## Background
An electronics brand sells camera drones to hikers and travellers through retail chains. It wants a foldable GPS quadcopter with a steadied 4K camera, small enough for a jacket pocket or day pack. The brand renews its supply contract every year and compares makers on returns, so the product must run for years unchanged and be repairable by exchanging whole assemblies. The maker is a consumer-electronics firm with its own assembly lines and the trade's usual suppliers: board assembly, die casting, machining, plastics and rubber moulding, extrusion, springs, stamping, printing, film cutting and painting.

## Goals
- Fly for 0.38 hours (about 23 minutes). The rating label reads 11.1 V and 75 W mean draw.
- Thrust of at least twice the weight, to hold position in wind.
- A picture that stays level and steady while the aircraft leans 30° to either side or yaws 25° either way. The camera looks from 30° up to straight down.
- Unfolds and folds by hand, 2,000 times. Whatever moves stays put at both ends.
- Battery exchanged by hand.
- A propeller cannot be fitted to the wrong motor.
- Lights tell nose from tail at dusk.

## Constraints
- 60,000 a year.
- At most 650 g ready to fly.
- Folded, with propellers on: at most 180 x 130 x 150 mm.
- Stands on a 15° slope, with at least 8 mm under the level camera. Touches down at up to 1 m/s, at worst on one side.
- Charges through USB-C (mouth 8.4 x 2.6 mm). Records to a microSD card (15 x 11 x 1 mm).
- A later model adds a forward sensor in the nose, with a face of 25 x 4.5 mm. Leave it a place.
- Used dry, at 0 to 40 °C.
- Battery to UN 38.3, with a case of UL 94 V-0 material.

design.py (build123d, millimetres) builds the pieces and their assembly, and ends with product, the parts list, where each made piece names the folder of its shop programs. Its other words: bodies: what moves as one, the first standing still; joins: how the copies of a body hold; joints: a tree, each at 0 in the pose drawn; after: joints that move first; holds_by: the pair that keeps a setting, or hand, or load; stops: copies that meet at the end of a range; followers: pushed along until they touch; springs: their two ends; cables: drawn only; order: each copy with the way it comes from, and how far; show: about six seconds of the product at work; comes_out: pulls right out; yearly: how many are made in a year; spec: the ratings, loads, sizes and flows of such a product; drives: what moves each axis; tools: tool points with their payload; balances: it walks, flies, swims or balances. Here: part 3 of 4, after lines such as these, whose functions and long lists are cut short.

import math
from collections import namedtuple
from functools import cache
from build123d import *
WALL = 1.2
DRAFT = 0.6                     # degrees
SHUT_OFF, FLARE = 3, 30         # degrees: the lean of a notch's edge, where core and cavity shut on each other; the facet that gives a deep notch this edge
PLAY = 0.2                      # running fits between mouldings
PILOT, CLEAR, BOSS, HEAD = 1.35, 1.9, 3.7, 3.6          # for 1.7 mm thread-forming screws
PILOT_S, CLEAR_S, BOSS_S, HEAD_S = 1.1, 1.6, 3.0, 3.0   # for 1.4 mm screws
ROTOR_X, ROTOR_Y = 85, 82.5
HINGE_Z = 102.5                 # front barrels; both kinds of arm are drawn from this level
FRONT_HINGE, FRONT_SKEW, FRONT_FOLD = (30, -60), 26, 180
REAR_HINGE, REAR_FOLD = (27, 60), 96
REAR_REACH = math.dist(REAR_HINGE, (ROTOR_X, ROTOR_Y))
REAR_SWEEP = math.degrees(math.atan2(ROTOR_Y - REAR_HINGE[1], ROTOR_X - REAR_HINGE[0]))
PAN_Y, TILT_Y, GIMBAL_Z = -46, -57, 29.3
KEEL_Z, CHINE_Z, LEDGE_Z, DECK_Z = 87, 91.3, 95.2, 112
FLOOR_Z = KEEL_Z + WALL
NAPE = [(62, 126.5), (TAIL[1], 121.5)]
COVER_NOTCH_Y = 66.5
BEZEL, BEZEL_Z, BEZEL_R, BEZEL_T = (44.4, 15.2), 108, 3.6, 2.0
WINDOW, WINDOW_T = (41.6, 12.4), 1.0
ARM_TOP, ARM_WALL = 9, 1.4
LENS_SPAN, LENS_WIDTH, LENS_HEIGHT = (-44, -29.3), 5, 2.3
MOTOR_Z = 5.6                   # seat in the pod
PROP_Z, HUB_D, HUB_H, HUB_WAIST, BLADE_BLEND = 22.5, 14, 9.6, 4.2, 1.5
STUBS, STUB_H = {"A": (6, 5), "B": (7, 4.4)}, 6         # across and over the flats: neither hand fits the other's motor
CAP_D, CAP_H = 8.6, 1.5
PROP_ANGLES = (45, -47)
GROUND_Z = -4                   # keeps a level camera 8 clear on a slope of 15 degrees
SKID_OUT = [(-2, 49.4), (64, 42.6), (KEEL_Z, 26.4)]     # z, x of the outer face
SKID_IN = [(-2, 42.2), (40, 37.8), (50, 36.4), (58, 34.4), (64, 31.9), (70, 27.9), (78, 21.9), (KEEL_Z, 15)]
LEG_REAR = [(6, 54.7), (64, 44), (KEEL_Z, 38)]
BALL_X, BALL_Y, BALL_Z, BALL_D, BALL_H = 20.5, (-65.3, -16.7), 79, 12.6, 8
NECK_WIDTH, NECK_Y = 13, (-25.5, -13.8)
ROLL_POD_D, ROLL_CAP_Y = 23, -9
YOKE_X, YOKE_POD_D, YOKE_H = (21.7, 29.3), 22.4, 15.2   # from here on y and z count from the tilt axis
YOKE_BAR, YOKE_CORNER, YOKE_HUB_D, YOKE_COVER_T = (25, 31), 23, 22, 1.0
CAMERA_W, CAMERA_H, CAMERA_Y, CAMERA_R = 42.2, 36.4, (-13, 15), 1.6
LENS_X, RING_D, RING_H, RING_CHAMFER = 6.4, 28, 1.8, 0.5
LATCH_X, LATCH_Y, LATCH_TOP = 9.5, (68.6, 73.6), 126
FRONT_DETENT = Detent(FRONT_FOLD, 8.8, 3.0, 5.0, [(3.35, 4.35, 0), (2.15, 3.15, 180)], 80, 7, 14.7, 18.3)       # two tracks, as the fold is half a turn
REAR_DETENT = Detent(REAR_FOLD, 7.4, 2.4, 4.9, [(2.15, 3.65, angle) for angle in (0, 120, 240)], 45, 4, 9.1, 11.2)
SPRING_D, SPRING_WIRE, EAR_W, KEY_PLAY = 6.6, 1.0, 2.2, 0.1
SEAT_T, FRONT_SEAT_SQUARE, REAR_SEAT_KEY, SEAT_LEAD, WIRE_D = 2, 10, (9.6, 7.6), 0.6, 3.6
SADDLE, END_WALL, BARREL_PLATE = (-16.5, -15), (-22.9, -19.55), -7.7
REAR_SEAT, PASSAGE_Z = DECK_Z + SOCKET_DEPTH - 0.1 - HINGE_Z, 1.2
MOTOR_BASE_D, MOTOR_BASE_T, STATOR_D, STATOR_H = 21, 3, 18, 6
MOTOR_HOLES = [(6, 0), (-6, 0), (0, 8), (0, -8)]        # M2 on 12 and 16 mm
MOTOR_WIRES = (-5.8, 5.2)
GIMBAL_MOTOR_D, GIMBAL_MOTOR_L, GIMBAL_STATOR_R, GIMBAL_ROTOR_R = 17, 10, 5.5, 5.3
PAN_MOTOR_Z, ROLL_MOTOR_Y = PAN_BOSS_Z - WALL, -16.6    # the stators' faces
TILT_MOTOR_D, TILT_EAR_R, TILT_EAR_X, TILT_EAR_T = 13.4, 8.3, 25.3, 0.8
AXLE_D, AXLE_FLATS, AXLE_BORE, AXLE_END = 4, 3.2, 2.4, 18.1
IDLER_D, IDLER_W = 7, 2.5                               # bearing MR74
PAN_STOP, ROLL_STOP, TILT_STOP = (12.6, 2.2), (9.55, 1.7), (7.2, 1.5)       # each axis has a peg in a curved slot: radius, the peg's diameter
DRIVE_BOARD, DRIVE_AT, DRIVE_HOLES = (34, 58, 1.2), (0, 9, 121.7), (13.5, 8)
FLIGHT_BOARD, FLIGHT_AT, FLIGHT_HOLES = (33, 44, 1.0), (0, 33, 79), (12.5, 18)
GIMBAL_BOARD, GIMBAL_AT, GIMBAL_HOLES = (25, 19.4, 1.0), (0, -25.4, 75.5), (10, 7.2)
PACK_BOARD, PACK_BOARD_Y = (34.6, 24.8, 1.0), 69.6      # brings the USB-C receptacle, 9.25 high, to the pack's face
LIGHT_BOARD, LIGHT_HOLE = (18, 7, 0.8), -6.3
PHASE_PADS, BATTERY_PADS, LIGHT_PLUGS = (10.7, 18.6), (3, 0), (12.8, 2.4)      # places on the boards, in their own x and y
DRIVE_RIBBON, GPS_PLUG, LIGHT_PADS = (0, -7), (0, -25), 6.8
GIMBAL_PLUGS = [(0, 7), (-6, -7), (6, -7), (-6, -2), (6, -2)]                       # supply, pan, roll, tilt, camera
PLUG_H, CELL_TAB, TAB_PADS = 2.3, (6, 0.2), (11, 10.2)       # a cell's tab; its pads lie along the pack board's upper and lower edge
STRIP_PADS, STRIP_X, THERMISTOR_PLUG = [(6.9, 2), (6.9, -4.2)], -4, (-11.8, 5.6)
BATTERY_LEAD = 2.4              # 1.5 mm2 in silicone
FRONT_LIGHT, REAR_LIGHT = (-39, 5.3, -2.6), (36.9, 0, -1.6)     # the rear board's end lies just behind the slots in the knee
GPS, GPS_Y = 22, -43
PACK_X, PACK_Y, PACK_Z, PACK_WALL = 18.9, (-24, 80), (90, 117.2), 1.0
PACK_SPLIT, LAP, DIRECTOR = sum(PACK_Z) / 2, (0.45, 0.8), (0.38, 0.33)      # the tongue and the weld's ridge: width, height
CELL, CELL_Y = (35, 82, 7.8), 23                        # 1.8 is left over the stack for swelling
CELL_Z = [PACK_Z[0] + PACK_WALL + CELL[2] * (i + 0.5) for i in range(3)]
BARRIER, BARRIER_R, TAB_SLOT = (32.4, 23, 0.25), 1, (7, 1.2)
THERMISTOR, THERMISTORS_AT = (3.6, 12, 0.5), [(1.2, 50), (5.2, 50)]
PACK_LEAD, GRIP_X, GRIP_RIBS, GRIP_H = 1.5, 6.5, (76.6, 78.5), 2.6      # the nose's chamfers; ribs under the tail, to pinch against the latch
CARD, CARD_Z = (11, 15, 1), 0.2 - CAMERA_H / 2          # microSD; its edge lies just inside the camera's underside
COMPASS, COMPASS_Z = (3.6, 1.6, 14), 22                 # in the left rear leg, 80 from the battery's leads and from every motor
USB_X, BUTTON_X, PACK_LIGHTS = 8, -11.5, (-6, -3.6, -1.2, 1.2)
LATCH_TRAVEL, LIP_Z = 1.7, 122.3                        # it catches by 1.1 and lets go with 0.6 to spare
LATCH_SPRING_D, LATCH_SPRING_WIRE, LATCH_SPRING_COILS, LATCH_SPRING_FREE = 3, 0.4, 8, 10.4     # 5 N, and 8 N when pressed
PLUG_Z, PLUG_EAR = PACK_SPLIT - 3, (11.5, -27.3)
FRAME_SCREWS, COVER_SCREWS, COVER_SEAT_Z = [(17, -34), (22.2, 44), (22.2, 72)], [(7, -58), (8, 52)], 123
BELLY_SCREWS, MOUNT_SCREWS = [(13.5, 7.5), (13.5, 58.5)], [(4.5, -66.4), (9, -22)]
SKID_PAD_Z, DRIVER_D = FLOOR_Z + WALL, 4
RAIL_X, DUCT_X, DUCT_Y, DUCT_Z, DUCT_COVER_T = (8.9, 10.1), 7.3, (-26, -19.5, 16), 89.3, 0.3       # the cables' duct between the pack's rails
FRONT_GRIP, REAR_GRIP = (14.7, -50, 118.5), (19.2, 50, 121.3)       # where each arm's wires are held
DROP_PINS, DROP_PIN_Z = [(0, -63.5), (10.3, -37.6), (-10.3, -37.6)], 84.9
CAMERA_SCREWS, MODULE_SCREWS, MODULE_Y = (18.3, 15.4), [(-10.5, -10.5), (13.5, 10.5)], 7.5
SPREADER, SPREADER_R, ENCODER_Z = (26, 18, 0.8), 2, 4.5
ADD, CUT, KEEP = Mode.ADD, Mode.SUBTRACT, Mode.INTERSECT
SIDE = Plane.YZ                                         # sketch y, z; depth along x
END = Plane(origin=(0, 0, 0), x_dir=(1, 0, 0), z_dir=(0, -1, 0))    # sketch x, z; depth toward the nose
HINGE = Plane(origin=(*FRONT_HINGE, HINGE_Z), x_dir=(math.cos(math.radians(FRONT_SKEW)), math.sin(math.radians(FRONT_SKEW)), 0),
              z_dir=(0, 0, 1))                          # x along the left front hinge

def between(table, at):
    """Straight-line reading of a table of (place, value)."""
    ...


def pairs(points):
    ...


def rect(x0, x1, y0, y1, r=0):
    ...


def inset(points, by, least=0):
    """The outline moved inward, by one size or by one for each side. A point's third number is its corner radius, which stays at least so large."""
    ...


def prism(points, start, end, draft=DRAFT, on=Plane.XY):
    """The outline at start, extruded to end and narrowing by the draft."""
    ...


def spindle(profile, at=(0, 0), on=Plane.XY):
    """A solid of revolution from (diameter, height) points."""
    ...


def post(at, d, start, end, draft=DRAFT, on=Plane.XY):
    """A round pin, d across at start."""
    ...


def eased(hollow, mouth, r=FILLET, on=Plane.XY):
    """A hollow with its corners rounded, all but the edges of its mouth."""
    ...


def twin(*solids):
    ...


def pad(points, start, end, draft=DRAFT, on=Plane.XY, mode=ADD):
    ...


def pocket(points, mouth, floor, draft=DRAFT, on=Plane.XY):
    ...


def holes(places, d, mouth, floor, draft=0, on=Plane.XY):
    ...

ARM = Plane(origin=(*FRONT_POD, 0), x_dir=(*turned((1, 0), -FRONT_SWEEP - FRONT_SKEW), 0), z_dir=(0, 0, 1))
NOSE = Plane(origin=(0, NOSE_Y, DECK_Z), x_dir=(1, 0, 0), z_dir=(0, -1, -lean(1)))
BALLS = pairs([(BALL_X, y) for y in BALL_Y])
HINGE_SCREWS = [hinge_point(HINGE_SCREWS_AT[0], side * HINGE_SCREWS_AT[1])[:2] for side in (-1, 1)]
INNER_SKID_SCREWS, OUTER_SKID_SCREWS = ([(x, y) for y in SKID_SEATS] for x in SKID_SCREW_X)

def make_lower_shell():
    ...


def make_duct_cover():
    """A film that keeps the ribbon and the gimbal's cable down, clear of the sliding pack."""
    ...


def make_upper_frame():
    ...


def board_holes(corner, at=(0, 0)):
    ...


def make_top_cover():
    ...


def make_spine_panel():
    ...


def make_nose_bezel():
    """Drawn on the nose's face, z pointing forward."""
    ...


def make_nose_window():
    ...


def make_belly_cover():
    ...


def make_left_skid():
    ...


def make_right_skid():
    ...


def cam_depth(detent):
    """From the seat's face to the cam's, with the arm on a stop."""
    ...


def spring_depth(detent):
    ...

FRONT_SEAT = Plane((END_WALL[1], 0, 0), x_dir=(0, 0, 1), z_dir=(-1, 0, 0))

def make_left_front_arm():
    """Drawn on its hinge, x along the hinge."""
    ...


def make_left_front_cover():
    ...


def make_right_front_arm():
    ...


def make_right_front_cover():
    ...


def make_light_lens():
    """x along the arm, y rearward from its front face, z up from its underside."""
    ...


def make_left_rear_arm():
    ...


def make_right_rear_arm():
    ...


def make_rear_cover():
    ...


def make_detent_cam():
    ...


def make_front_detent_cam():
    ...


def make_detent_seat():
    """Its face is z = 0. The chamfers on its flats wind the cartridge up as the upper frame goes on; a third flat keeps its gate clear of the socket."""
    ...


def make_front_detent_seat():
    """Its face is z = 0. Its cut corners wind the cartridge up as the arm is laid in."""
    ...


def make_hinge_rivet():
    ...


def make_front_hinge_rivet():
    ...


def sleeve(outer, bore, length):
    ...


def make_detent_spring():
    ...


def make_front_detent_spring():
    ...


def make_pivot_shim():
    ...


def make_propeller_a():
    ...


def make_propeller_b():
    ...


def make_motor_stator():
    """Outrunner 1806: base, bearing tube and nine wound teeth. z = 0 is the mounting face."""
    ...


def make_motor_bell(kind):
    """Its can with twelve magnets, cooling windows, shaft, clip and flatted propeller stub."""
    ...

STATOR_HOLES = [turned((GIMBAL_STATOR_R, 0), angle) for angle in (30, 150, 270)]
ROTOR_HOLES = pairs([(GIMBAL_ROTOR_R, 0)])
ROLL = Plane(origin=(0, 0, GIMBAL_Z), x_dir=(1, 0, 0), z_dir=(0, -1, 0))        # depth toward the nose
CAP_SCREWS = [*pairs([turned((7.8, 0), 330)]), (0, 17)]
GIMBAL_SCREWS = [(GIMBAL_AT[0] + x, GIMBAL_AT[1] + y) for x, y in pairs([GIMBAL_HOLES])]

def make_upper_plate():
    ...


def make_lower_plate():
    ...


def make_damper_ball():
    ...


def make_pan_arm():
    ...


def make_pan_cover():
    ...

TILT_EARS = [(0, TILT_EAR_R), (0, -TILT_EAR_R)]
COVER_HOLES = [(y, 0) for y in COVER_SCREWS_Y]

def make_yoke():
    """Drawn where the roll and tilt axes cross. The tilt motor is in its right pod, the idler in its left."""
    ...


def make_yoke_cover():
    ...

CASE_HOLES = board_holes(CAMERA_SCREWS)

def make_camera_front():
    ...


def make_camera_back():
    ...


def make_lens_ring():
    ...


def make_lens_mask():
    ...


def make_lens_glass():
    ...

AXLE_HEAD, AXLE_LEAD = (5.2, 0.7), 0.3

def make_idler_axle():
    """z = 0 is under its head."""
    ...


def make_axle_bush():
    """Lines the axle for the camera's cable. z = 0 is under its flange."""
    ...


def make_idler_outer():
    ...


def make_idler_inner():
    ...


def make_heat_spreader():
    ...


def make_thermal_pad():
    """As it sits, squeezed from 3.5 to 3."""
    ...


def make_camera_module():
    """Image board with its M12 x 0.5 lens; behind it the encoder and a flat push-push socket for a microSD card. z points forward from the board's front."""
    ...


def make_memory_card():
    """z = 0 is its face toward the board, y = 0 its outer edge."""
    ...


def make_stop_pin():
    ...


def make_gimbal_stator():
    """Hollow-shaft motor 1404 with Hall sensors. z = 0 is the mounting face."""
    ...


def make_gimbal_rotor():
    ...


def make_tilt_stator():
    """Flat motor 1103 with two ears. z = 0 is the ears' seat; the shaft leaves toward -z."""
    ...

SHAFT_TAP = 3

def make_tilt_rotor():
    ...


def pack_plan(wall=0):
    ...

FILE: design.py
def pack_openings():
    """All on the joint of the two halves: contacts at the front; USB-C mouth, gauge and button at the tail."""
    on = Plane(origin=(0, 0, PACK_SPLIT), x_dir=(1, 0, 0), z_dir=(0, -1, 0))
    tail = (-PACK_Y[1] - 1, 1.5 - PACK_Y[1])
    return [prism(rect(-8.1, 8.1, -2.9, 2.9), -PACK_Y[0] + 1, -PACK_Y[0] - 1.5, 0, on), prism(rect(USB_X - 4.6, USB_X + 4.6, -1.75, 1.75, 1.5), *tail, 0, on),
            post((BUTTON_X, 0), 6.1, *tail, 0, on), *[post((x, 0), 1.3, *tail, 0, on) for x in PACK_LIGHTS]]


def pack_body(far, wall=0):
    """One half's outside, from the joint to z = far, or what lies a wall inside it. The nose is chamfered to start into the bay."""
    way = math.copysign(1, far - PACK_SPLIT)
    nose, lead = PACK_Y[0] - 1, PACK_LEAD + 1.15 + wall * math.sqrt(2)
    corner = prism([(nose - 1, far - way * (lead + 1)), (nose + lead + 1, far + way), (nose - 1, far + way)], -20, 20, 0, SIDE)
    return prism(pack_plan(wall), PACK_SPLIT, far - way * wall) - corner


def pack_half(far):
    way = math.copysign(1, far - PACK_SPLIT)
    floor = far - way * PACK_WALL
    add(pack_body(far))
    add(eased(pack_body(far, PACK_WALL), PACK_SPLIT, PACK_WALL / 2), mode=CUT)
    inner = PACK_X - PACK_WALL / 2
    stops = [CELL_Y - CELL[1] / 2 - 1.25, CELL_Y + CELL[1] / 2 + 0.25, PACK_BOARD_Y - 1.25, PACK_BOARD_Y + PACK_BOARD[2] + 0.25]
    add(twin(*[prism(rect(PACK_BOARD[0] / 2 - 0.9, inner, y, y + 1), PACK_SPLIT, floor + way * 0.3, -DRAFT) for y in stops]))
    add(pack_openings(), mode=CUT)


LAP_X, LAP_Y = PACK_X - PACK_WALL, (CELL_Y - CELL[1] / 2 + 1, CELL_Y + CELL[1] / 2 - 1)


def pack_lap(rebate=0):
    """The tongue along each side of the tray, which locates the lid and is welded into it."""
    return twin(prism(rect(LAP_X - rebate, LAP_X + LAP[0], *LAP_Y), PACK_SPLIT, PACK_SPLIT + LAP[1] + rebate / 6, 2))


def director(at, start, end, on, way=1):
    """The ridge that starts an ultrasonic weld, drawn as moulded, before it melts."""
    (u, z), (width, height) = at, DIRECTOR
    return prism([(u - width / 2, z), (u + width / 2, z), (u, z + way * height)], start, end, 0, on)


def make_pack_tray():
    with BuildPart() as tray:
        pack_half(PACK_Z[0])
        add(pack_lap())
        add([prism(rect(-GRIP_X, GRIP_X, y, y + 0.95, 0.3), PACK_Z[0] + 0.1, PACK_Z[0] - GRIP_H, 2) for y in GRIP_RIBS])
    return tray.part


LATCH_AT = (0, sum(LATCH_Y) / 2)
HEAD_Y = COVER_NOTCH_Y + 0.3


def make_pack_lid():
    with BuildPart() as lid:
        pack_half(PACK_Z[1])
        add(pack_lap(0.3), mode=CUT)
        add(twin(director((LAP_X + LAP[0] / 2, PACK_SPLIT + LAP[1] + 0.06), -LAP_Y[0] - 0.1, 0.1 - LAP_Y[1], END, -1)))
        add(post(LATCH_AT, 2, PACK_Z[1] - 0.1, PACK_Z[1] + 1.2, 5))
        x, front, rear = PACK_X - PACK_WALL - 0.22, HEAD_Y + PACK_WALL + 0.07, PACK_Y[1] - PACK_WALL - 0.22
        key = rect(x - 3, x, front, rear, 1.3)
        add(twin(prism(key, PACK_Z[1], PACK_Z[1] + 0.6, 1)))        # these locate the head
        add(twin(director((x + 0.55, PACK_Z[1]), -front - 1.3, 1.3 - rear, END)))
        add(director((rear + 0.55, PACK_Z[1]), 1.3 - x, x - 1.3, SIDE))
    return lid.part


LATCH_FLANGE_Z = PACK_Z[1] + LATCH_TRAVEL + 1.8


def head_body(wall=0):
    plan = inset(rect(0.15 - PACK_X, PACK_X - 0.15, HEAD_Y, PACK_Y[1] - 0.15, 2.3), wall)
    slope = [(y, between(NAPE, y) - 0.6 - wall) for y in (60, 85)]
    return prism(plan, PACK_Z[1], 130) & prism([*slope, (85, 110), (60, 110)], -20, 20, 0, SIDE)


def head_notches():
    return [prism(rect(-5.5, 5.5, HEAD_Y - 1, HEAD_Y + 1.7), PACK_Z[1] - 1, LATCH_FLANGE_Z + 0.6, SHUT_OFF)]


def make_pack_head():
    with BuildPart() as head:
        add(head_body())
        add(eased(head_body(PACK_WALL + 0.05), PACK_Z[1], PACK_WALL / 2), mode=CUT)
        add(head_body(PACK_WALL / 2) & Compound(twin(prism(rect(LATCH_X + PLAY, LATCH_X + 1.6, LATCH_Y[0], LATCH_Y[1]), LATCH_FLANGE_Z, 130, -DRAFT))))
        pocket(inset(rect(-LATCH_X, LATCH_X, *LATCH_Y, 1), -PLAY), LATCH_FLANGE_Z - 1, 130, 0)
        for y0, y1 in ((HEAD_Y + 0.6, LATCH_Y[0] - KEY_PLAY / 2), (LATCH_Y[1] + KEY_PLAY / 2, LATCH_Y[1] + 1.2)):       # guide the latch down to the lid
            add(head_body(PACK_WALL / 2) & Compound(twin(prism(rect(6.6, 7.8, y0, y1), PACK_Z[1] + 0.2, 130, -0.5))))
        add(head_notches(), mode=CUT)
    return head.part


def make_pack_latch():
    """Pressed down, its barb passes under the lip of the top cover."""
    foot, barb = PACK_Z[1] + LATCH_TRAVEL, COVER_NOTCH_Y - WALL - 0.25
    with BuildPart() as latch:
        pad(rect(-LATCH_X, LATCH_X, *LATCH_Y, 1), foot, LATCH_TOP)
        chamfer(latch.faces().sort_by(Axis.Z)[-1].edges(), 0.4)
        pad(rect(-LATCH_X - 2, LATCH_X + 2, LATCH_Y[0] + 1, LATCH_Y[1] - 1), foot, LATCH_FLANGE_Z)
        tongue = [(LATCH_Y[0] + 0.5, foot), (LATCH_Y[0] + 0.5, LATCH_FLANGE_Z), (barb, LATCH_FLANGE_Z), (barb - 0.05, LIP_Z + 1.1), (barb - 0.9, LIP_Z + 1.1),
                  (barb - 3.4, LIP_Z - 1.4), (barb - 3.5, foot)]
        add(prism(tongue, -6, 6, 0, SIDE) & prism(rect(-5, 5, 55, 75), foot, LATCH_TOP))
        holes([LATCH_AT], LATCH_SPRING_D + 0.3, foot, LATCH_TOP - WALL, DRAFT)
        add(twin(prism(rect(2.9, LATCH_X - WALL, LATCH_Y[0] + WALL, LATCH_Y[1] - WALL), foot, LATCH_TOP - WALL)), mode=CUT)
    return latch.part


LATCH_SPRING_L = LATCH_TOP - WALL - PACK_Z[1]


def make_latch_spring():
    return sleeve(LATCH_SPRING_D, LATCH_SPRING_D - 2 * LATCH_SPRING_WIRE, LATCH_SPRING_L)


def make_pack_button():
    """A soft key: its groove sits in the case's wall, and a thin web holds its stem 0.3 over the switch."""
    with BuildPart() as button:
        add(spindle([(2.5, -4.05), (2.9, 0.4), (4.8, 0.4), (5, -2), (8, -2), (8, -PACK_WALL - 0.1), (6, -PACK_WALL - 0.1), (6, 0.05), (7.4, 0.05), (7.2, 0.9, 0.4)]))
    return button.part


def make_cell():
    with BuildPart() as cell:
        Box(*CELL)
        fillet(cell.edges().filter_by(Axis.Y), 1.5)
    return cell.part


TAB_SLOTS = pairs([(TAB_PADS[0], z - CELL_Z[1]) for z in CELL_Z])


def make_cell_barrier():
    """Fish paper over each end of the stack. At the tail the six tabs pass through its slots, which keep them apart."""
    with BuildPart() as barrier:
        with BuildSketch():
            RectangleRounded(*BARRIER[:2], BARRIER_R)
            with Locations(*TAB_SLOTS):
                SlotOverall(*TAB_SLOT, mode=CUT)
        extrude(amount=BARRIER[2])
    return barrier.part


def make_thermistor():
    with BuildPart() as film:
        Box(*THERMISTOR, align=(Align.CENTER, Align.CENTER, Align.MIN))
    return film.part


BLADES = (-5.4, -1.8, 1.8, 5.4)


def make_pack_socket():
    """Four-blade socket, held by two flanges in the pack's front wall; y = 0 is that wall's face."""
    with BuildPart() as socket:
        pad(rect(-8, 8, -0.9, 5.4), -2.8, 2.8, 0)
        add([prism(rect(-9.2, 9.2, y, y + 0.8), -3.6, 3.6, 0) for y in (-0.9, PACK_WALL + 0.12)])
        add([prism(rect(x - 0.35, x + 0.35, -1, 4.8), -2.1, 2.1, 0) for x in BLADES], mode=CUT)
    return socket.part


def make_bay_plug():
    y = PLUG_EAR[1] - PACK_Y[0]
    with BuildPart() as plug:
        pad(rect(-8.5, 8.5, y - 2.3, -1), -3, 3, 0)
        pad(rect(-PLUG_EAR[0] - 2.2, PLUG_EAR[0] + 2.2, y - 2.2, y + 2.2, 1.5), -3, -1.8, 0)
        add([prism(rect(x - 0.3, x + 0.3, -1.5, 4.4), -2, 2, 0) for x in BLADES])
        holes(pairs([(PLUG_EAR[0], y)]), CLEAR, -3, 0)
    return plug.part


# ================================================================ boards and modules
def bare_board(size, places=(), d=CLEAR):
    with BuildPart() as board:
        with BuildSketch():
            RectangleRounded(size[0], size[1], 1)
            if places:
                with Locations(*places):
                    Circle(d / 2, mode=CUT)
        extrude(amount=size[2])
    return board.part


GROMMET_NECK, SHOULDER = 3.2, (2.2, 3.4)


def make_drive_board():
    return bare_board(DRIVE_BOARD, board_holes(DRIVE_HOLES))


def make_flight_board():
    return bare_board(FLIGHT_BOARD, board_holes(FLIGHT_HOLES), GROMMET_NECK)


def make_gimbal_board():
    return bare_board(GIMBAL_BOARD, pairs([GIMBAL_HOLES]), CLEAR_S)


def make_pack_board():
    return bare_board(PACK_BOARD)


def make_light_board():
    return bare_board(LIGHT_BOARD, [(LIGHT_HOLE, 0)], CLEAR_S)


def make_grommet():
    """As it sits, squeezed from 4 to the length of its screw's shoulder."""
    t = FLIGHT_BOARD[2]
    with BuildPart() as grommet:
        add(spindle([(4.4, 0), (4.4, 1.2), (GROMMET_NECK, 1.2), (GROMMET_NECK, 1.2 + t), (4.4, 1.2 + t), (4.4, 2.4 + t)]))
        holes([(0, 0)], SHOULDER[0], 0, 4)
    return grommet.part


def make_gps_module():
    """Shield can, board and ceramic patch."""
    with BuildPart() as module:
        pad(rect(-9, 9, -9, 9, 0.5), 0, 2, 0)
        pad(rect(-GPS / 2, GPS / 2, -GPS / 2, GPS / 2, 1), 2, 2.8, 0)
        pad(rect(-9, 9, -9, 9, 2), 2.8, 6.8, 0)
        add(post((1.5, 0), 2, 6.8, 7.2, 0))
    return module.part


def make_radio_module():
    with BuildPart() as module:
        pad(rect(-11, 11, -15, 15, 1), 0, -1, 0)
        pad(rect(-10, 10, -12, 9, 0.5), -1, -3.4, 0)
        add([post(at, 2, -1, -2.3, 0) for at in pairs([(7, 12)])])
    return module.part


def make_compass():
    with BuildPart() as compass:
        Box(*COMPASS, align=(Align.MAX, Align.CENTER, Align.CENTER))
    return compass.part


def make_aerial():
    with BuildPart() as aerial:
        Box(1.2, 1.5, 26, align=(Align.MAX, Align.CENTER, Align.CENTER))
    return aerial.part


# ================================================================ screws: z = 0 bears on the work
def pan_screw(d, length, head, height, point=0):
    with BuildPart() as screw:
        add(spindle([(d * (0.2 if point else 0.75), -length), (d, (point or 0.12 * d) - length), (d, 0), (head, 0), (head, height * 0.55), (head * 0.68, height)]))
        with Locations((0, 0, height)):
            with PolarLocations(0, 2, angular_range=180):
                Box(head * 0.5, d * 0.22, height, mode=CUT)
    return screw.part


def tapping(d, length):
    return pan_screw(d, length, round(1.9 * d, 1), 0.83 * d, 0.8 * d)


def make_shoulder_screw():
    with BuildPart() as screw:
        add(pan_screw(1.7, 7, 4, 1.2, 1.4))
        add(post((0, 0), SHOULDER[0], 0, -SHOULDER[1], 0))
    return screw.part


def make_countersunk_screw():
    """z = 0 is the top of its head."""
    with BuildPart() as screw:
        add(spindle([(0.4, -4), (1.4, -3.2), (1.4, -0.7), (2.6, -0.1), (2.6, 0)]))
        with PolarLocations(0, 2, angular_range=180):
            Box(1.4, 0.3, 0.9, mode=CUT)
    return screw.part


def make_propeller_screw():
    with BuildPart() as screw:
        add(spindle([(2.4, -6), (3, -5.7), (3, 0), (CAP_D, 0), (CAP_D, CAP_H - 0.2), (CAP_D - 0.4, CAP_H)]))
        with BuildSketch(Plane.XY.offset(CAP_H)):
            RegularPolygon(1, 6, major_radius=False)
        extrude(amount=-CAP_H + 0.2, mode=CUT)
    return screw.part


# ================================================================ where everything stands
def across(place):
    """The matching place on the right side."""
    plane = Plane(place)
    flip = lambda v: Vector(-v.X, v.Y, v.Z)
    return Plane(flip(plane.origin), x_dir=flip(plane.x_dir), z_dir=flip(plane.z_dir)).location


def sides(place):
    return [place, across(place)]


def spots(places, level, on=Plane.XY, flip=False):
    return [on.location * Pos(x, y, level) * Rot(180 * flip, 0, 0) for x, y, *_ in places]


DOWN = Rot(180, 0, 0)
STAND = Pos(0, 0, -GROUND_Z)    # from the level that the pieces are drawn at to the floor
FRONT_AT, REAR_AT = STAND * HINGE.location, STAND * Pos(*REAR_HINGE, HINGE_Z) * Rot(0, 0, REAR_SWEEP)
FRONT_ARM_AT = FRONT_AT * ARM.location
# Whatever there is one of on each arm is listed left front, right front, left rear, right rear.
PODS = sides(FRONT_ARM_AT) + sides(REAR_AT * Pos(REAR_REACH, 0))
ROTORS = [place for y, angle in zip((-ROTOR_Y, ROTOR_Y), PROP_ANGLES) for place in sides(STAND * Pos(ROTOR_X, y, HINGE_Z) * Rot(0, 0, angle))]
LIGHTS = sides(FRONT_ARM_AT * Pos(*FRONT_LIGHT) * DOWN) + sides(REAR_AT * Pos(*REAR_LIGHT) * DOWN)
CAMS = sides(FRONT_AT * FRONT_SEAT.location) + sides(REAR_AT * Pos(0, 0, REAR_SEAT))      # on the seats' faces, turned as the open arms are
DETENTS = [FRONT_DETENT, FRONT_DETENT, REAR_DETENT, REAR_DETENT]
SEATS = [at * Rot(0, 0, way * detent.fold / 2) for at, detent, way in zip(CAMS, DETENTS, (-1, 1, -1, 1))]
LENS_AT = FRONT_ARM_AT * Pos(sum(LENS_SPAN) / 2, 0, -ARM_TOP)
CAMERA_AT = STAND * Pos(0, TILT_Y, GIMBAL_Z)
FORWARD = CAMERA_AT * END.location                      # x to the left, y up, z out of the lens
OUTWARD = CAMERA_AT * SIDE.location
PAN_MOTOR_AT = STAND * Pos(0, PAN_Y, PAN_MOTOR_Z) * DOWN
ROLL_MOTOR_AT = STAND * ROLL.location * Pos(0, 0, -ROLL_MOTOR_Y)
TILT_MOTOR_AT = across(OUTWARD * Pos(0, 0, TILT_EAR_X))
IDLER_AT = OUTWARD * Pos(0, 0, YOKE_X[0] + WALL)
YOKE_SIDES = [CAMERA_AT, CAMERA_AT * Rot(0, 180, 0)]
BEZEL_AT = STAND * NOSE.location * Pos(0, BEZEL_Z - DECK_Z)
TAILWARD = STAND * Plane((0, 0, PACK_SPLIT), x_dir=(-1, 0, 0), z_dir=(0, 1, 0)).location
AERIAL_Z = 49
AERIAL_AT, COMPASS_AT = (STAND * Pos(between(SKID_OUT, z) - WALL - 0.02, between(LEG_REAR, z), z) * Rot(0, math.degrees(math.atan(between(SKID_OUT, 11) - between(SKID_OUT, 10))), 0)
                         * Rot(-math.degrees(math.atan(between(LEG_REAR, 11) - between(LEG_REAR, 10))), 0, 0) for z in (AERIAL_Z, COMPASS_Z))
STACK_TOP = CELL_Z[-1] + CELL[2] / 2
FLIGHT_SEATS = board_holes(FLIGHT_HOLES, FLIGHT_AT)

if __name__ == "__main__":
    bell_a, bell_b = make_motor_bell("A"), make_motor_bell("B")
    stator, propeller_a, propeller_b, cap = make_motor_stator(), make_propeller_a(), make_propeller_b(), make_propeller_screw()
    rear_cover, lens, light = make_rear_cover(), make_light_lens(), make_light_board()
    front_cam, front_seat, front_spring, front_rivet = make_front_detent_cam(), make_front_detent_seat(), make_front_detent_spring(), make_front_hinge_rivet()
    cam, seat, spring, rivet = make_detent_cam(), make_detent_seat(), make_detent_spring(), make_hinge_rivet()
    shim, ball, cell, thermistor = make_pivot_shim(), make_damper_ball(), make_cell(), make_thermistor()
    gimbal_stator, gimbal_rotor, yoke_cover, grommet, aerial = make_gimbal_stator(), make_gimbal_rotor(), make_yoke_cover(), make_grommet(), make_aerial()
    shell_screw, long_screw, small_screw, shoulder_screw = tapping(1.7, 5), tapping(1.7, 7), tapping(1.4, 4), make_shoulder_screw()
    motor_screw, gimbal_screw = pan_screw(2, 4, 4, 1.6), pan_screw(1.4, 3, 2.4, 0.8)
    drop_screw, sunk_screw, barrier = pan_screw(1.4, 4, 5.2, 0.9, 1.1), make_countersunk_screw(), make_cell_barrier()
    assembly = Compound(children=[
        STAND * make_lower_shell(),  # Lower shell-1
        STAND * make_upper_frame(),  # Upper frame-1
        STAND * make_top_cover(),  # Top cover-1
        STAND * make_spine_panel(),  # Spine panel-1
        BEZEL_AT * make_nose_bezel(),  # Nose bezel-1
        BEZEL_AT * Pos(0, 0, BEZEL_T - WINDOW_T - 0.05) * make_nose_window(),  # Nose window-1
        STAND * make_belly_cover(),  # Belly cover-1
        STAND * make_left_skid(),  # Left skid-1
        STAND * make_right_skid(),  # Right skid-1
        *[at * aerial for at in sides(AERIAL_AT)],  # Aerial
        COMPASS_AT * make_compass(),  # Compass-1
        STAND * Pos(0, 0, DUCT_Z) * make_duct_cover(),  # Duct cover-1
        STAND * Pos(*DRIVE_AT) * make_drive_board(),  # Drive board-1
        STAND * Pos(*FLIGHT_AT) * DOWN * make_flight_board(),  # Flight board-1
        *[STAND * at * grommet for at in spots(FLIGHT_SEATS, FLIGHT_AT[2] - FLIGHT_BOARD[2] - 1.2)],  # Grommet
        STAND * Pos(0, GPS_Y, DECK_Z + WALL) * make_gps_module(),  # GPS module-1
        STAND * Pos(0, FLIGHT_AT[1], KEEL_Z) * make_radio_module(),  # Radio module-1
        STAND * Pos(0, PACK_Y[0], PACK_SPLIT) * make_bay_plug(),  # Bay plug-1
        *[STAND * at * shell_screw for at in spots(pairs(FRAME_SCREWS + HINGE_SCREWS), DECK_Z + WALL)],  # Frame screw
        *[STAND * at * shell_screw for at in spots(pairs(COVER_SCREWS), COVER_SEAT_Z + WALL)],  # Cover screw
        *[STAND * at * shell_screw for at in spots(pairs(MOUNT_SCREWS + BELLY_SCREWS), FLOOR_Z)],  # Floor screw
        *[STAND * at * long_screw for at in spots(pairs(OUTER_SKID_SCREWS), SKID_PAD_Z) + spots(pairs(INNER_SKID_SCREWS), FLOOR_Z)],  # Skid screw
        *[STAND * at * shell_screw for at in spots(pairs([PLUG_EAR]), PLUG_Z + WALL)],  # Plug screw
        *[STAND * at * shell_screw for at in spots(board_holes(DRIVE_HOLES, DRIVE_AT), DRIVE_AT[2] + DRIVE_BOARD[2])],  # Drive board screw
        *[STAND * at * shoulder_screw for at in spots(FLIGHT_SEATS, FLIGHT_AT[2] + 1.2)],  # Flight board screw

        FRONT_AT * make_left_front_arm(),  # Left front arm-1
        FRONT_AT * make_left_front_cover(),  # Left front cover-1
        across(FRONT_AT) * make_right_front_arm(),  # Right front arm-1
        across(FRONT_AT) * make_right_front_cover(),  # Right front cover-1
        *[at * lens for at in (LENS_AT, across(LENS_AT) * Rot(0, 0, 180))],  # Light lens
        REAR_AT * make_left_rear_arm(),  # Left rear arm-1
        across(REAR_AT) * make_right_rear_arm(),  # Right rear arm-1
        *[at * rear_cover for at in sides(REAR_AT)],  # Rear cover
        *[STAND * at * shim for z in (LEDGE_Z, HINGE_Z + ARM_TOP) for at in spots(pairs([REAR_HINGE]), z)],  # Pivot shim
        *[at * Pos(0, 0, -cam_depth(FRONT_DETENT)) * front_cam for at in CAMS[:2]],  # Front detent cam
        *[at * Pos(0, 0, -spring_depth(FRONT_DETENT)) * front_spring for at in CAMS[:2]],  # Front detent spring
        *[at * front_seat for at in SEATS[:2]],  # Front detent seat
        *[at * front_rivet for at in SEATS[:2]],  # Front hinge rivet
        *[at * Pos(0, 0, -cam_depth(REAR_DETENT)) * cam for at in CAMS[2:]],  # Detent cam
        *[at * Pos(0, 0, -spring_depth(REAR_DETENT)) * spring for at in CAMS[2:]],  # Detent spring
        *[at * seat for at in SEATS[2:]],  # Detent seat
        *[at * rivet for at in SEATS[2:]],  # Hinge rivet
        *[at * light for at in LIGHTS],  # Light board
        *[at * Pos(LIGHT_HOLE, 0, LIGHT_BOARD[2]) * small_screw for at in LIGHTS],  # Light screw
        *[PODS[i] * Pos(0, 0, MOTOR_Z) * stator for i in (0, 3)],  # Motor stator A
        *[PODS[i] * Pos(0, 0, MOTOR_Z) * stator for i in (1, 2)],  # Motor stator B
        *[at * Pos(x, y, MOTOR_Z - ARM_WALL) * DOWN * motor_screw for at in PODS for x, y in MOTOR_HOLES],  # Motor screw
        *[ROTORS[i] * Pos(0, 0, MOTOR_Z) * bell_a for i in (0, 3)],  # Motor bell A
        *[ROTORS[i] * Pos(0, 0, MOTOR_Z) * bell_b for i in (1, 2)],  # Motor bell B
        *[ROTORS[i] * Pos(0, 0, PROP_Z) * propeller_a for i in (0, 3)],  # Propeller A
        *[ROTORS[i] * Pos(0, 0, PROP_Z) * propeller_b for i in (1, 2)],  # Propeller B
        *[ROTORS[i] * Pos(0, 0, PROP_Z + HUB_H - CAP_H) * cap for i in (0, 3)],  # Propeller screw A
        *[ROTORS[i] * Pos(0, 0, PROP_Z + HUB_H - CAP_H) * cap for i in (1, 2)],  # Propeller screw B

        STAND * make_upper_plate(),  # Upper damper plate-1
        STAND * make_lower_plate(),  # Lower damper plate-1
        *[STAND * at * ball for at in spots(BALLS, BALL_Z)],  # Damper ball
        *[STAND * at * drop_screw for at in spots(DROP_PINS, DROP_PIN_Z)],  # Drop screw
        STAND * Pos(*GIMBAL_AT) * make_gimbal_board(),  # Gimbal board-1
        *[STAND * at * small_screw for at in spots(GIMBAL_SCREWS, GIMBAL_AT[2] + GIMBAL_BOARD[2])],  # Gimbal board screw
        *[at * gimbal_stator for at in (PAN_MOTOR_AT, ROLL_MOTOR_AT)],  # Gimbal stator
        *[at * gimbal_rotor for at in (PAN_MOTOR_AT, ROLL_MOTOR_AT * Rot(0, 0, 90))],  # Gimbal rotor
        *[at * Pos(x, y, -WALL) * DOWN * gimbal_screw for at in (PAN_MOTOR_AT, ROLL_MOTOR_AT) for x, y in STATOR_HOLES],  # Stator screw
        *[at * Pos(x, y, GIMBAL_MOTOR_L + WALL) * gimbal_screw for at in (PAN_MOTOR_AT, ROLL_MOTOR_AT * Rot(0, 0, 90)) for x, y in ROTOR_HOLES],  # Rotor screw
        STAND * make_pan_arm(),  # Pan arm-1
        STAND * make_pan_cover(),  # Pan arm cover-1
        *[STAND * at * sunk_screw for at in spots(CAP_SCREWS[:2], -ROLL_CAP_Y, ROLL, True) + spots(CAP_SCREWS[2:], -NECK_Y[1] - WALL, ROLL, True)],  # Pan cover screw
        CAMERA_AT * make_yoke(),  # Yoke-1
        *[at * yoke_cover for at in YOKE_SIDES],  # Yoke cover
        *[side * at * sunk_screw for side in YOKE_SIDES for at in spots(COVER_HOLES, YOKE_X[1] + YOKE_COVER_T, SIDE)],  # Yoke screw
        TILT_MOTOR_AT * make_tilt_stator(),  # Tilt stator-1
        TILT_MOTOR_AT * make_tilt_rotor(),  # Tilt rotor-1
        *[TILT_MOTOR_AT * at * small_screw for at in spots(TILT_EARS, TILT_EAR_T)],  # Tilt screw
        OUTWARD * Pos(0, 0, WALL - AXLE_END) * gimbal_screw,  # Shaft screw-1
        IDLER_AT * make_idler_outer(),  # Idler outer ring-1
        IDLER_AT * make_idler_inner(),  # Idler inner ring-1
        IDLER_AT * Pos(0, 0, IDLER_W) * make_idler_axle(),  # Idler axle-1
        IDLER_AT * Pos(0, 0, IDLER_W + AXLE_HEAD[1]) * make_axle_bush(),  # Axle bush-1
        OUTWARD * Pos(TILT_STOP[0], 0, AXLE_END) * make_stop_pin(),  # Stop pin-1
        CAMERA_AT * make_camera_front(),  # Camera front-1
        CAMERA_AT * make_camera_back(),  # Camera back-1
        FORWARD * Pos(0, 0, -MODULE_Y) * make_camera_module(),  # Camera module-1
        FORWARD * Pos(0, CARD_Z, -MODULE_Y - 1.2) * make_memory_card(),  # Memory card-1
        FORWARD * Pos(0, 2, WALL - CAMERA_Y[1]) * make_heat_spreader(),  # Heat spreader-1
        FORWARD * Pos(0, ENCODER_Z, WALL + SPREADER[2] - CAMERA_Y[1]) * make_thermal_pad(),  # Thermal pad-1
        FORWARD * Pos(LENS_X, 0, -CAMERA_Y[0]) * make_lens_ring(),  # Lens ring-1
        FORWARD * Pos(LENS_X, 0, 0.6 - CAMERA_Y[0]) * make_lens_mask(),  # Lens mask-1

        FORWARD * Pos(LENS_X, 0, 0.9 - CAMERA_Y[0]) * make_lens_glass(),  # Lens glass-1
        *[FORWARD * at * small_screw for at in spots(MODULE_SCREWS, -MODULE_Y - 1, flip=True) + spots(CASE_HOLES, -WALL, flip=True)],  # Camera screw

        STAND * make_pack_tray(),  # Pack tray-1
        STAND * make_pack_lid(),  # Pack lid-1
        STAND * make_pack_head(),  # Pack head-1
        STAND * make_pack_latch(),  # Pack latch-1
        STAND * Pos(*LATCH_AT, PACK_Z[1]) * make_latch_spring(),  # Latch spring-1
        *[STAND * Pos(0, CELL_Y, z) * cell for z in CELL_Z],  # Cell
        *[TAILWARD * Pos(0, CELL_Z[1] - PACK_SPLIT, y) * barrier for y in (CELL_Y - CELL[1] / 2 - BARRIER[2], CELL_Y + CELL[1] / 2)],  # Cell barrier
        STAND * Pos(*THERMISTORS_AT[0], STACK_TOP) * thermistor,  # Monitor thermistor-1
        STAND * Pos(*THERMISTORS_AT[1], STACK_TOP) * thermistor,  # Charger thermistor-1
        TAILWARD * Pos(0, 0, PACK_BOARD_Y) * make_pack_board(),  # Pack board-1
        TAILWARD * Pos(-BUTTON_X, 0, PACK_Y[1]) * make_pack_button(),  # Pack button-1
        STAND * Pos(0, PACK_Y[0], PACK_SPLIT) * make_pack_socket(),  # Pack socket-1
    ])


# ================================================================ the product
GREY, DARK, SILVER = "#55565b plastic", "#38393d plastic", "#c8c9cc paint"
UP, UNDER, AHEAD, ASTERN, LEFT, RIGHT = [0, 0, 1], [0, 0, -1], [0, -1, 0], [0, 1, 0], [1, 0, 0], [-1, 0, 0]
CORNERS = ["left front", "right front", "left rear", "right rear"]
ARMS = ["Left front arm-1", "Right front arm-1", "Left rear arm-1", "Right rear arm-1"]
ARM_COVERS = ["Left front cover-1", "Right front cover-1", "Rear cover-1", "Rear cover-2"]
HANDS = ["A-1", "B-1", "B-2", "A-2"]                    # A turns clockwise from above, and its screw has a left-hand thread
MOTORS = {kind: f"brushless outrunner motor 1806, 1500 KV, 11.1 V, 6 A peak, {hand}-hand propeller thread" for kind, hand in (("A", "left"), ("B", "right"))}
THERMISTORS = ["Monitor thermistor-1", "Charger thermistor-1"]
FOLDS = [FRONT_FOLD, FRONT_FOLD, REAR_FOLD, REAR_FOLD]
# Before an arm folds, the blades are turned so that they end up along the body. The front arms fold first.
STOWED = [side * angle for angle in (2 * FRONT_SKEW - 88.3 - PROP_ANGLES[0], REAR_FOLD - 90 - PROP_ANGLES[1]) for side in (1, -1)]


def copies(name, first, last=None):
    return [f"{name}-{i}" for i in (range(first, last + 1) if last else range(1, first + 1))]


def point(place, x=0, y=0, z=0):
    return [round(v, 3) for v in (place * Pos(x, y, z)).position]


def heading(place, x=0, y=0, z=0):
    return [round(v, 5) for v in (place * Pos(x, y, z)).position - place.position]


def made(name, material="PC-ABS", finish=GREY, **more):
    return {name: {"folder": name.lower().replace(" ", "_"), "material": material, "finish": finish, **more}}


def bought(name, what, material, finish, grams, **more):
    return {name: {"bought": what, "material": material, "finish": finish, "grams": grams, **more}}


def tapped(places, d, pitch, start, end):
    return [{"male": False, "d": d, "pitch": pitch, "from": [x, y, start], "to": [x, y, end]} for x, y in places]


def screw(name, what, d, pitch, length, grams, start=0, finish="blackened steel"):
    return bought(name, what, "steel", finish, grams, threads=[{"male": True, "d": d, "pitch": pitch, "from": [0, 0, start], "to": [0, 0, -length]}])


def motor(kind):
    seat = PROP_Z - MOTOR_Z
    return {**bought(f"Motor stator {kind}", MOTORS[kind], "copper", "black anodised aluminium", 11, threads=tapped(MOTOR_HOLES, 2, 0.4, 0, MOTOR_BASE_T)),
            **bought(f"Motor bell {kind}", MOTORS[kind], "aluminium", "aluminium", 8, threads=tapped([(0, 0)], 3, 0.5, seat + STUB_H, seat))}


def put(names, way=None, travel=30):
    return {"put": [names] if isinstance(names, str) else names, **({"from": way, "travel": travel} if way else {})}


def cartridge(i):
    """The names of one hinge's seat, cam, spring and rivet."""
    names = ["Front detent seat", "Front detent cam", "Front detent spring", "Front hinge rivet"] if i < 2 else ["Detent seat", "Detent cam", "Detent spring", "Hinge rivet"]
    return Cartridge(*[f"{name}-{i % 2 + 1}" for name in names])


Cartridge = namedtuple("Cartridge", "seat cam spring rivet")
CARTRIDGES = [cartridge(i) for i in range(4)]


def arm_steps(i):
    """The cartridge is riveted up in a press, with its spring loaded. Then the tinned ends of the wires are led through it, before the cover is welded on."""
    n, out, inward = i + 1, heading(CAMS[i], z=1), heading(CAMS[i], z=-1)
    seat, *others = CARTRIDGES[i]
    cover = [{"group": f"cover {n}", "steps": [put(ARM_COVERS[i]), put(f"Light lens-{n}", UP, 10)]}, put(f"@cover {n}", UNDER)] if i < 2 else [put(ARM_COVERS[i], UNDER)]
    return {"group": CORNERS[i], "steps": [
        put(ARMS[i]), {"group": f"cartridge {n}", "steps": [put(seat), *[put(name, inward) for name in others]]}, put(f"@cartridge {n}", out),
        put([f"Motor stator {HANDS[i]}", f"Motor bell {HANDS[i]}"], UP), put(copies("Motor screw", 4 * i + 1, 4 * n), UNDER),
        put(f"Light board-{n}", UNDER), put(f"Light screw-{n}", UNDER), *cover]}


def cable(d, finish, *stations, cores=1):
    """Stations are (body, point); the cable passes each on the way from the last to the next."""
    points = [Vector(*p) for _, p in stations]
    ways = [((points[min(i + 1, len(points) - 1)] - p).normalized() if i + 1 < len(points) else Vector()) + ((p - points[i - 1]).normalized() if i else Vector())
            for i, p in enumerate(points)]
    return {"d": d, "cores": cores, "finish": finish, "through": [[body, [round(v, 2) for v in p], [round(v, 3) for v in w.normalized()]] for (body, _), p, w in zip(stations, points, ways)]}


def run(body, *points, place=STAND, side=1):
    return [(body, [side * p[0], p[1], p[2]]) for p in (point(place, *q) for q in points)]


def on_drive(at, height=0, rear=True):
    """A point over the drive board; the front arms' pads and plugs mirror the rear ones'."""
    return DRIVE_AT[0] + at[0], DRIVE_AT[1] + (at[1] if rear else -at[1]), DRIVE_AT[2] + DRIVE_BOARD[2] + height


def on_flight(at, height):
    return FLIGHT_AT[0] + at[0], FLIGHT_AT[1] - at[1], FLIGHT_AT[2] + height


def on_gimbal(plug):
    """Up out of one of the gimbal board's plugs."""
    x, y = GIMBAL_PLUGS[plug]
    return run("frame", *[(GIMBAL_AT[0] + x, GIMBAL_AT[1] + y - ahead, GIMBAL_AT[2] + GIMBAL_BOARD[2] + PLUG_H + up) for ahead, up in ((0, 0), (1.6, 2))])


def arm_cables(i):
    """Three phase wires to the motor, and three thin wires to the light, from the drive board through the hollow hinge."""
    arm, side, rear = CORNERS[i] + " arm", 1 - 2 * (i % 2), i > 1
    wx, wy = MOTOR_WIRES
    phases = run("frame", on_drive(PHASE_PADS, 1.1, rear), on_drive((PHASE_PADS[0] + 0.3, PHASE_PADS[1] + 4), 2.2, rear), side=side)
    lamp = run("frame", on_drive(LIGHT_PLUGS, PLUG_H, rear), on_drive((LIGHT_PLUGS[0], DRIVE_HOLES[1]), PLUG_H + 0.9, rear), on_drive((15.2, PHASE_PADS[1] + 4), 1.8, rear), side=side)
    if not rear:
        def way(shift, dx):
            head = END_WALL[1] + spring_depth(FRONT_DETENT)
            return (run("frame", (13 + dx, -24, 123.6), (14 + dx, -33, 121.3), (FRONT_GRIP[0] - 0.7 + dx, *FRONT_GRIP[1:]), (12.5 + dx, -63.5, 118.5 + dx / 2),
                        (6, -69 - dx, 117.5 + dx), (2.8, -70 - dx, 111), (5, -71.3, 104.6 + shift), side=side)
                    + run("frame", (END_WALL[0] - 0.5, 0, shift), (END_WALL[1], 0, shift), place=FRONT_AT, side=side)
                    + run(arm, (head - 1, 0, shift), (head + 2, 0, shift), place=FRONT_AT, side=side))
        phases += way(0.5, 0) + run(arm, (-47, 8.6, 1.5), (-30, 8.2, 2.5), (-15, 6.5, 2.9), (wx - 2.6, wy + 0.3, 2.8), (wx - 0.4, wy, 3.9), (wx, wy, MOTOR_Z + 0.6), place=FRONT_ARM_AT, side=side)
        lamp += way(-1.15, 2) + run(arm, (-47, 8.6, -0.8), (-37, 7, -0.6), (FRONT_LIGHT[0] + LIGHT_PADS, FRONT_LIGHT[1], FRONT_LIGHT[2] + 0.1), place=FRONT_ARM_AT, side=side)
    else:
        def way(shift, dx):
            head = REAR_SEAT - spring_depth(REAR_DETENT)
            return (run("frame", (13.5 + 1.5 * dx, 42, 123.8 - dx / 2), (REAR_GRIP[0] - 0.7 + dx, REAR_GRIP[1], REAR_GRIP[2] - dx / 4), (23.8 + dx / 4, 57.5 - dx, 120.2 - dx / 4), side=side)
                    + run("frame", (0, shift, REAR_SEAT + SEAT_T + 0.6), (0, shift, REAR_SEAT), place=REAR_AT, side=side)
                    + run(arm, (0, shift, head + 2), (0.1, shift, head - 0.3), (2.6, shift, head - 2.4), (7, shift, head - 1.9), place=REAR_AT, side=side))
        y = side * wy
        phases += way(0.5, 0) + run(arm, (18, 2.6 * side, 1), (28, 3.2 * side, 3), (46, 3.2 * side, 3.2), (REAR_REACH + wx - 3.2, y - 0.8 * side, 2.9),
                                    (REAR_REACH + wx - 0.6, y - 0.1 * side, 3.7), (REAR_REACH + wx, y, MOTOR_Z + 0.6), place=REAR_AT, side=side)
        lamp += way(-1.15, 2) + run(arm, (18, -2.8, -2.5), (31, -3, 0.4), (40, -1.5, 0.4), (REAR_LIGHT[0] + LIGHT_PADS, 0, REAR_LIGHT[2] + 0.1), place=REAR_AT, side=side)
    return [cable(2.2, "black rubber", *phases, cores=3), cable(0.9, "white plastic", *lamp, cores=3)]


def gimbal_run(plug, shift):
    """From the gimbal board down the hollow pan shaft and the hanging arm to the back of the roll motor."""
    return (on_gimbal(plug) + run("frame", (shift * 2, -38, 81.5), (shift, -42.5, 81.7), (shift, PAN_Y, 78.5), (shift, PAN_Y, 76.5))
            + run("pan arm", (shift, PAN_Y, 70.5), (shift, PAN_Y, 68.5), (shift, -42.5, 64.3), (shift * 2, -35.5, 64.2), (shift * 4, -28, 58.5), (3 + shift * 1.6, -19, 48.5),
                  (3 + shift * 1.6, -15.4, 40.5), (2 + shift, -12.4, 35)))


def yoke_run(side, shift):
    """On through the hollow roll shaft and the yoke's bar into one pod."""
    return (run("pan arm", (shift + 0.6, -12.9, GIMBAL_Z + 1.6), (shift, ROLL_MOTOR_Y, GIMBAL_Z))
            + run("yoke", (shift * side, 31, 0), (3.6, 28.1, 0), (12, 28, 0.5), (21, 27.6, 2.5), (25.3, 23.5, 3.5), (26.2, 17, 3.5), place=CAMERA_AT, side=side))


def in_leg(z, out, across=0):
    """A point in the channel of the left rear leg, so far out from its open side."""
    return between(SKID_IN, z) + out, between(LEG_REAR, z) + across, z


def battery_lead(side):
    """From the plug to the drive board the two leads lie against each other, so that their fields cancel."""
    x = BATTERY_LEAD / 2 + 0.05
    return run("frame", (BLADES[2], PLUG_EAR[1], PACK_SPLIT + 3), (x, PLUG_EAR[1], 110), (x, -27, 116.5), (x, -22.5, 120.3), (x, -16, 120.3), (x, 3, 120.3),
               (BATTERY_PADS[0] - 0.5, 7, 120.3), on_drive(BATTERY_PADS, -DRIVE_BOARD[2]), side=side)


def on_pack_board(at, height=0):
    """A point on the side of the pack board that faces the cells."""
    return -at[0], PACK_BOARD_Y - height, PACK_SPLIT + at[1]


def pack_strip(side, land, layer):
    top, end = STACK_TOP + 0.15 + 0.25 * layer, CELL_Y + CELL[1] / 2
    return cable(0.2, "#b9772a plastic", *run("pack", (side * sum(BLADES[2:]) / 2, PACK_Y[0] + 4.4, PACK_SPLIT + 2.8), (STRIP_X, -19.3 - 0.25 * layer, top - 2), (STRIP_X, -17.5, top),
                                              (STRIP_X, -14, top), (STRIP_X, end - 4, top), (STRIP_X, end, top), (STRIP_X, end + 2.7 - 0.5 * layer, top - 2),
                                              on_pack_board((land[0], land[1] + 2), 1.5 + 0.8 * layer), on_pack_board(land)))


def cell_tab(x, z, way):
    """Through the barrier, folded up or down along it, and across to its pad at the board's edge."""
    end, edge = CELL_Y + CELL[1] / 2, PACK_SPLIT + way * TAB_PADS[1]
    return cable(CELL_TAB[1], "nickel", *run("pack", (x, end, z), (x, end + 0.9, z), (x, end + 2, edge - way * 0.6), (x, PACK_BOARD_Y - 1, edge), (x, PACK_BOARD_Y, edge)))


def spun(turns, rest=(0, 0, 0, 0)):
    """Neighbouring rotors turn opposite ways."""
    return {f"{corner} rotor": way * 360 * turns + angle for corner, way, angle in zip(CORNERS, (-1, 1, 1, -1), rest)}


product = {
    "name": "Folding GPS camera quadcopter",
    "yearly": 60000,
    "balances": True,
    "pieces": {
        **made("Lower shell"), **made("Upper frame"), **made("Top cover", "ABS", SILVER), **made("Spine panel", finish="#85868b plastic"),
        **made("Nose bezel"), **made("Nose window", "PC", DARK), **made("Belly cover"), **made("Left skid"), **made("Right skid"),
        **made("Left front arm", "PA6-GF30"), **made("Left front cover", "PA6-GF30"), **made("Right front arm", "PA6-GF30"), **made("Right front cover", "PA6-GF30"),
        **made("Left rear arm", "PA6-GF30"), **made("Right rear arm", "PA6-GF30"), **made("Rear cover", "PA6-GF30"),
        **made("Light lens", "PC", "#e6e6ea plastic"), **made("Duct cover", "PC", "black plastic"),
        **made("Detent cam", "acetal (POM)", "white plastic"), **made("Detent seat", "PA6", DARK), **made("Detent spring", "spring steel", "steel"),
        **made("Front detent cam", "acetal (POM)", "white plastic"), **made("Front detent seat", "PA6", DARK), **made("Front detent spring", "spring steel", "steel"),
        **made("Propeller A", "PA6-GF30", "#66676c plastic"), **made("Propeller B", "PA6-GF30", "#66676c plastic"),
        **made("Upper damper plate"), **made("Lower damper plate"), **made("Damper ball", "silicone", "#303033 rubber"),
        **made("Pan arm"), **made("Pan arm cover"), **made("Yoke"), **made("Yoke cover"), **made("Idler axle", "brass C360", "brass"),
        **made("Camera front", finish="#6c6d72 plastic"), **made("Camera back", finish="#6c6d72 plastic"),
        **made("Lens ring", "aluminium 6061-T6", "aluminium"), **made("Lens mask", "PC", "black plastic"), **made("Heat spreader", "aluminium 1050-H14", "aluminium"),
        **made("Pack tray", "PC-ABS V0"), **made("Pack lid", "PC-ABS V0"), **made("Pack head", "PC-ABS V0"), **made("Pack latch", "acetal (POM)"),
        **made("Latch spring", "spring steel", "steel"), **made("Pack button", "silicone", "#303033 rubber"), **made("Cell barrier", "card", "card"),
        **made("Drive board", "FR4", "green"), **made("Flight board", "FR4", "green"), **made("Gimbal board", "FR4", "black"),
        **made("Pack board", "FR4", "green"), **made("Light board", "FR4", "green"),
        **motor("A"), **motor("B"),
        **bought("Gimbal stator", "hollow-shaft gimbal motor 1404 with Hall sensors, 5 V 0.5 A", "aluminium", "black anodised aluminium", 4.5,
                 threads=tapped(STATOR_HOLES, 1.4, 0.3, 0, 2.6)),
        **bought("Gimbal rotor", "hollow-shaft gimbal motor 1404 with Hall sensors, 5 V 0.5 A", "steel", "steel", 3.5,
                 threads=tapped(ROTOR_HOLES, 1.4, 0.3, GIMBAL_MOTOR_L, 7.75)),
        **bought("Tilt stator", "flat gimbal motor 1103 with Hall sensors, 5 V 0.5 A", "aluminium", "black anodised aluminium", 2.6),
        **bought("Tilt rotor", "flat gimbal motor 1103 with Hall sensors, 5 V 0.5 A", "steel", "steel", 2,
                 threads=tapped([(0, 0)], 1.4, 0.3, AXLE_END - TILT_EAR_X, AXLE_END - TILT_EAR_X + SHAFT_TAP)),
        **bought("Idler outer ring", "ball bearing MR74ZZ, 4 x 7 x 2.5", "steel", "steel", 0.2),
        **bought("Idler inner ring", "ball bearing MR74ZZ, 4 x 7 x 2.5", "steel", "steel", 0.15),
        **bought("Camera module", "4K camera module with M12 lens, inertial sensor and microSD socket, 5 V 1.5 W", "plastic", "black plastic", 14),
        **bought("Lens glass", "cover glass 25.4 x 0.7", "glass", "clear", 0.9),
        **bought("Thermal pad", "thermal gap pad 12 x 12 x 3.5", "silicone", "blue rubber", 1.1),
        **bought("GPS module", "GPS and GLONASS receiver with patch aerial, 5 V 0.3 W", "ceramic", "#c9a27c plastic", 10),
        **bought("Compass", "three-axis compass module, I2C, 3.3 V 0.01 W", "plastic", "green plastic", 0.2),
        **bought("Memory card", "microSD card, 15 x 11 x 1", "plastic", "black plastic", 0.25, prop=True),
        **bought("Radio module", "2.4 GHz control and 5 GHz video radio module, 5 V 1.5 W", "steel", "steel", 7),
        **bought("Aerial", "sleeve dipole aerial 2.4 and 5 GHz on a coaxial lead", "brass", "brass", 0.3),
        **bought("Cell", "lithium polymer pouch cell 783582, 3.7 V, 2600 mAh, 10 C", "aluminium", "aluminium", 52),
        **bought("Monitor thermistor", "film thermistor NTC 10k on leads", "plastic", "#b9772a plastic", 0.05),
        **bought("Charger thermistor", "film thermistor NTC 100k on leads", "plastic", "#b9772a plastic", 0.05),
        **bought("Pack socket", "battery blade socket, 4 poles, 25 A", "plastic", "black plastic", 1.6),
        **bought("Bay plug", "battery blade plug, 4 poles, 25 A", "plastic", "black plastic", 1.8),
        **bought("Grommet", "silicone board grommet for a 3.2 mm hole", "silicone", "blue rubber", 0.05),
        **bought("Pivot shim", "PTFE shim 10 x 12 x 0.3", "PTFE", "white plastic", 0.02),
        **bought("Hinge rivet", "tubular rivet DIN 7340 A 4 x 0.3 x 18, both ends rolled smooth", "brass", "brass", 0.55, set=True),
        **bought("Front hinge rivet", "tubular rivet DIN 7340 A 4 x 0.3 x 25, both ends rolled smooth", "brass", "brass", 0.8, set=True),
        **bought("Stop pin", "dowel pin ISO 8734 1.5 x 5", "steel", "steel", 0.07),
        **bought("Axle bush", "flanged polyimide wire bush 1.9 x 2.35 x 8", "plastic", "#b9772a plastic", 0.02),
        **{name: {"bought": "TAPPING 1.7x5"} for name in ("Frame screw", "Cover screw", "Floor screw", "Plug screw", "Drive board screw")},
        **{name: {"bought": "TAPPING 1.4x4"} for name in ("Light screw", "Gimbal board screw", "Tilt screw", "Camera screw")},
        "Skid screw": {"bought": "TAPPING 1.7x7"},
        "Motor screw": {"bought": "ISO7045 M2x4"},
        **screw("Flight board screw", "shoulder tapping screw 1.7x7, shoulder 2.2 x 3.4", 1.7, -0.64, 7, 0.25, -SHOULDER[1]),
        **{name: piece for each in ("Stator screw", "Rotor screw", "Shaft screw")
           for name, piece in screw(each, "micro pan head screw M1.4x3 with locking patch", 1.4, 0.3, 3, 0.06).items()},
        **screw("Drop screw", "washer head tapping screw 1.4x4", 1.4, -0.5, 4, 0.15),
        **screw("Pan cover screw", "countersunk tapping screw 1.4x4", 1.4, -0.5, 4, 0.05, -0.7, "steel"),
        **screw("Yoke screw", "countersunk tapping screw 1.4x4", 1.4, -0.5, 4, 0.05, -0.7, "steel"),
        **screw("Propeller screw A", "wafer head screw M3x6, left-hand, with locking patch", 3, 0.5, 6, 0.9, finish="#66676c paint"),
        **screw("Propeller screw B", "wafer head screw M3x6, right-hand, with locking patch", 3, 0.5, 6, 0.9, finish="#66676c paint"),
    },
    "bodies": {
        "frame": ["Lower shell-1"],
        **{f"{corner} arm": [ARMS[i], ARM_COVERS[i], f"Motor stator {HANDS[i]}", *copies("Motor screw", 4 * i + 1, 4 * i + 4),
                             *[f"{name}-{i + 1}" for name in ["Light board", "Light screw"] + ["Light lens"] * (i < 2)]]
           for i, corner in enumerate(CORNERS)},
        **{f"{corner} cam": [CARTRIDGES[i].cam] for i, corner in enumerate(CORNERS)},
        **{f"{corner} rotor": [f"Motor bell {HANDS[i]}", f"Propeller {HANDS[i]}", f"Propeller screw {HANDS[i]}"] for i, corner in enumerate(CORNERS)},
        "pan arm": ["Pan arm-1", "Pan arm cover-1", "Gimbal rotor-1", "Gimbal stator-2", *copies("Rotor screw", 2), *copies("Stator screw", 4, 6), *copies("Pan cover screw", 3)],
        "yoke": ["Yoke-1", "Gimbal rotor-2", "Tilt stator-1", "Idler outer ring-1", *copies("Rotor screw", 3, 4), *copies("Yoke cover", 2), *copies("Yoke screw", 4),
                 *copies("Tilt screw", 2)],
        "camera": ["Camera back-1", "Camera front-1", "Camera module-1", "Heat spreader-1", "Thermal pad-1", "Lens ring-1", "Lens mask-1", "Lens glass-1", "Tilt rotor-1",
                   "Shaft screw-1", "Idler axle-1", "Axle bush-1", "Idler inner ring-1", "Stop pin-1", "Memory card-1", *copies("Camera screw", 6)],
        "pack": ["Pack tray-1", "Pack lid-1", "Pack head-1", "Latch spring-1", "Pack board-1", "Pack button-1", "Pack socket-1", *THERMISTORS,
                 *copies("Cell", 3), *copies("Cell barrier", 2)],
        "latch": ["Pack latch-1"],
    },
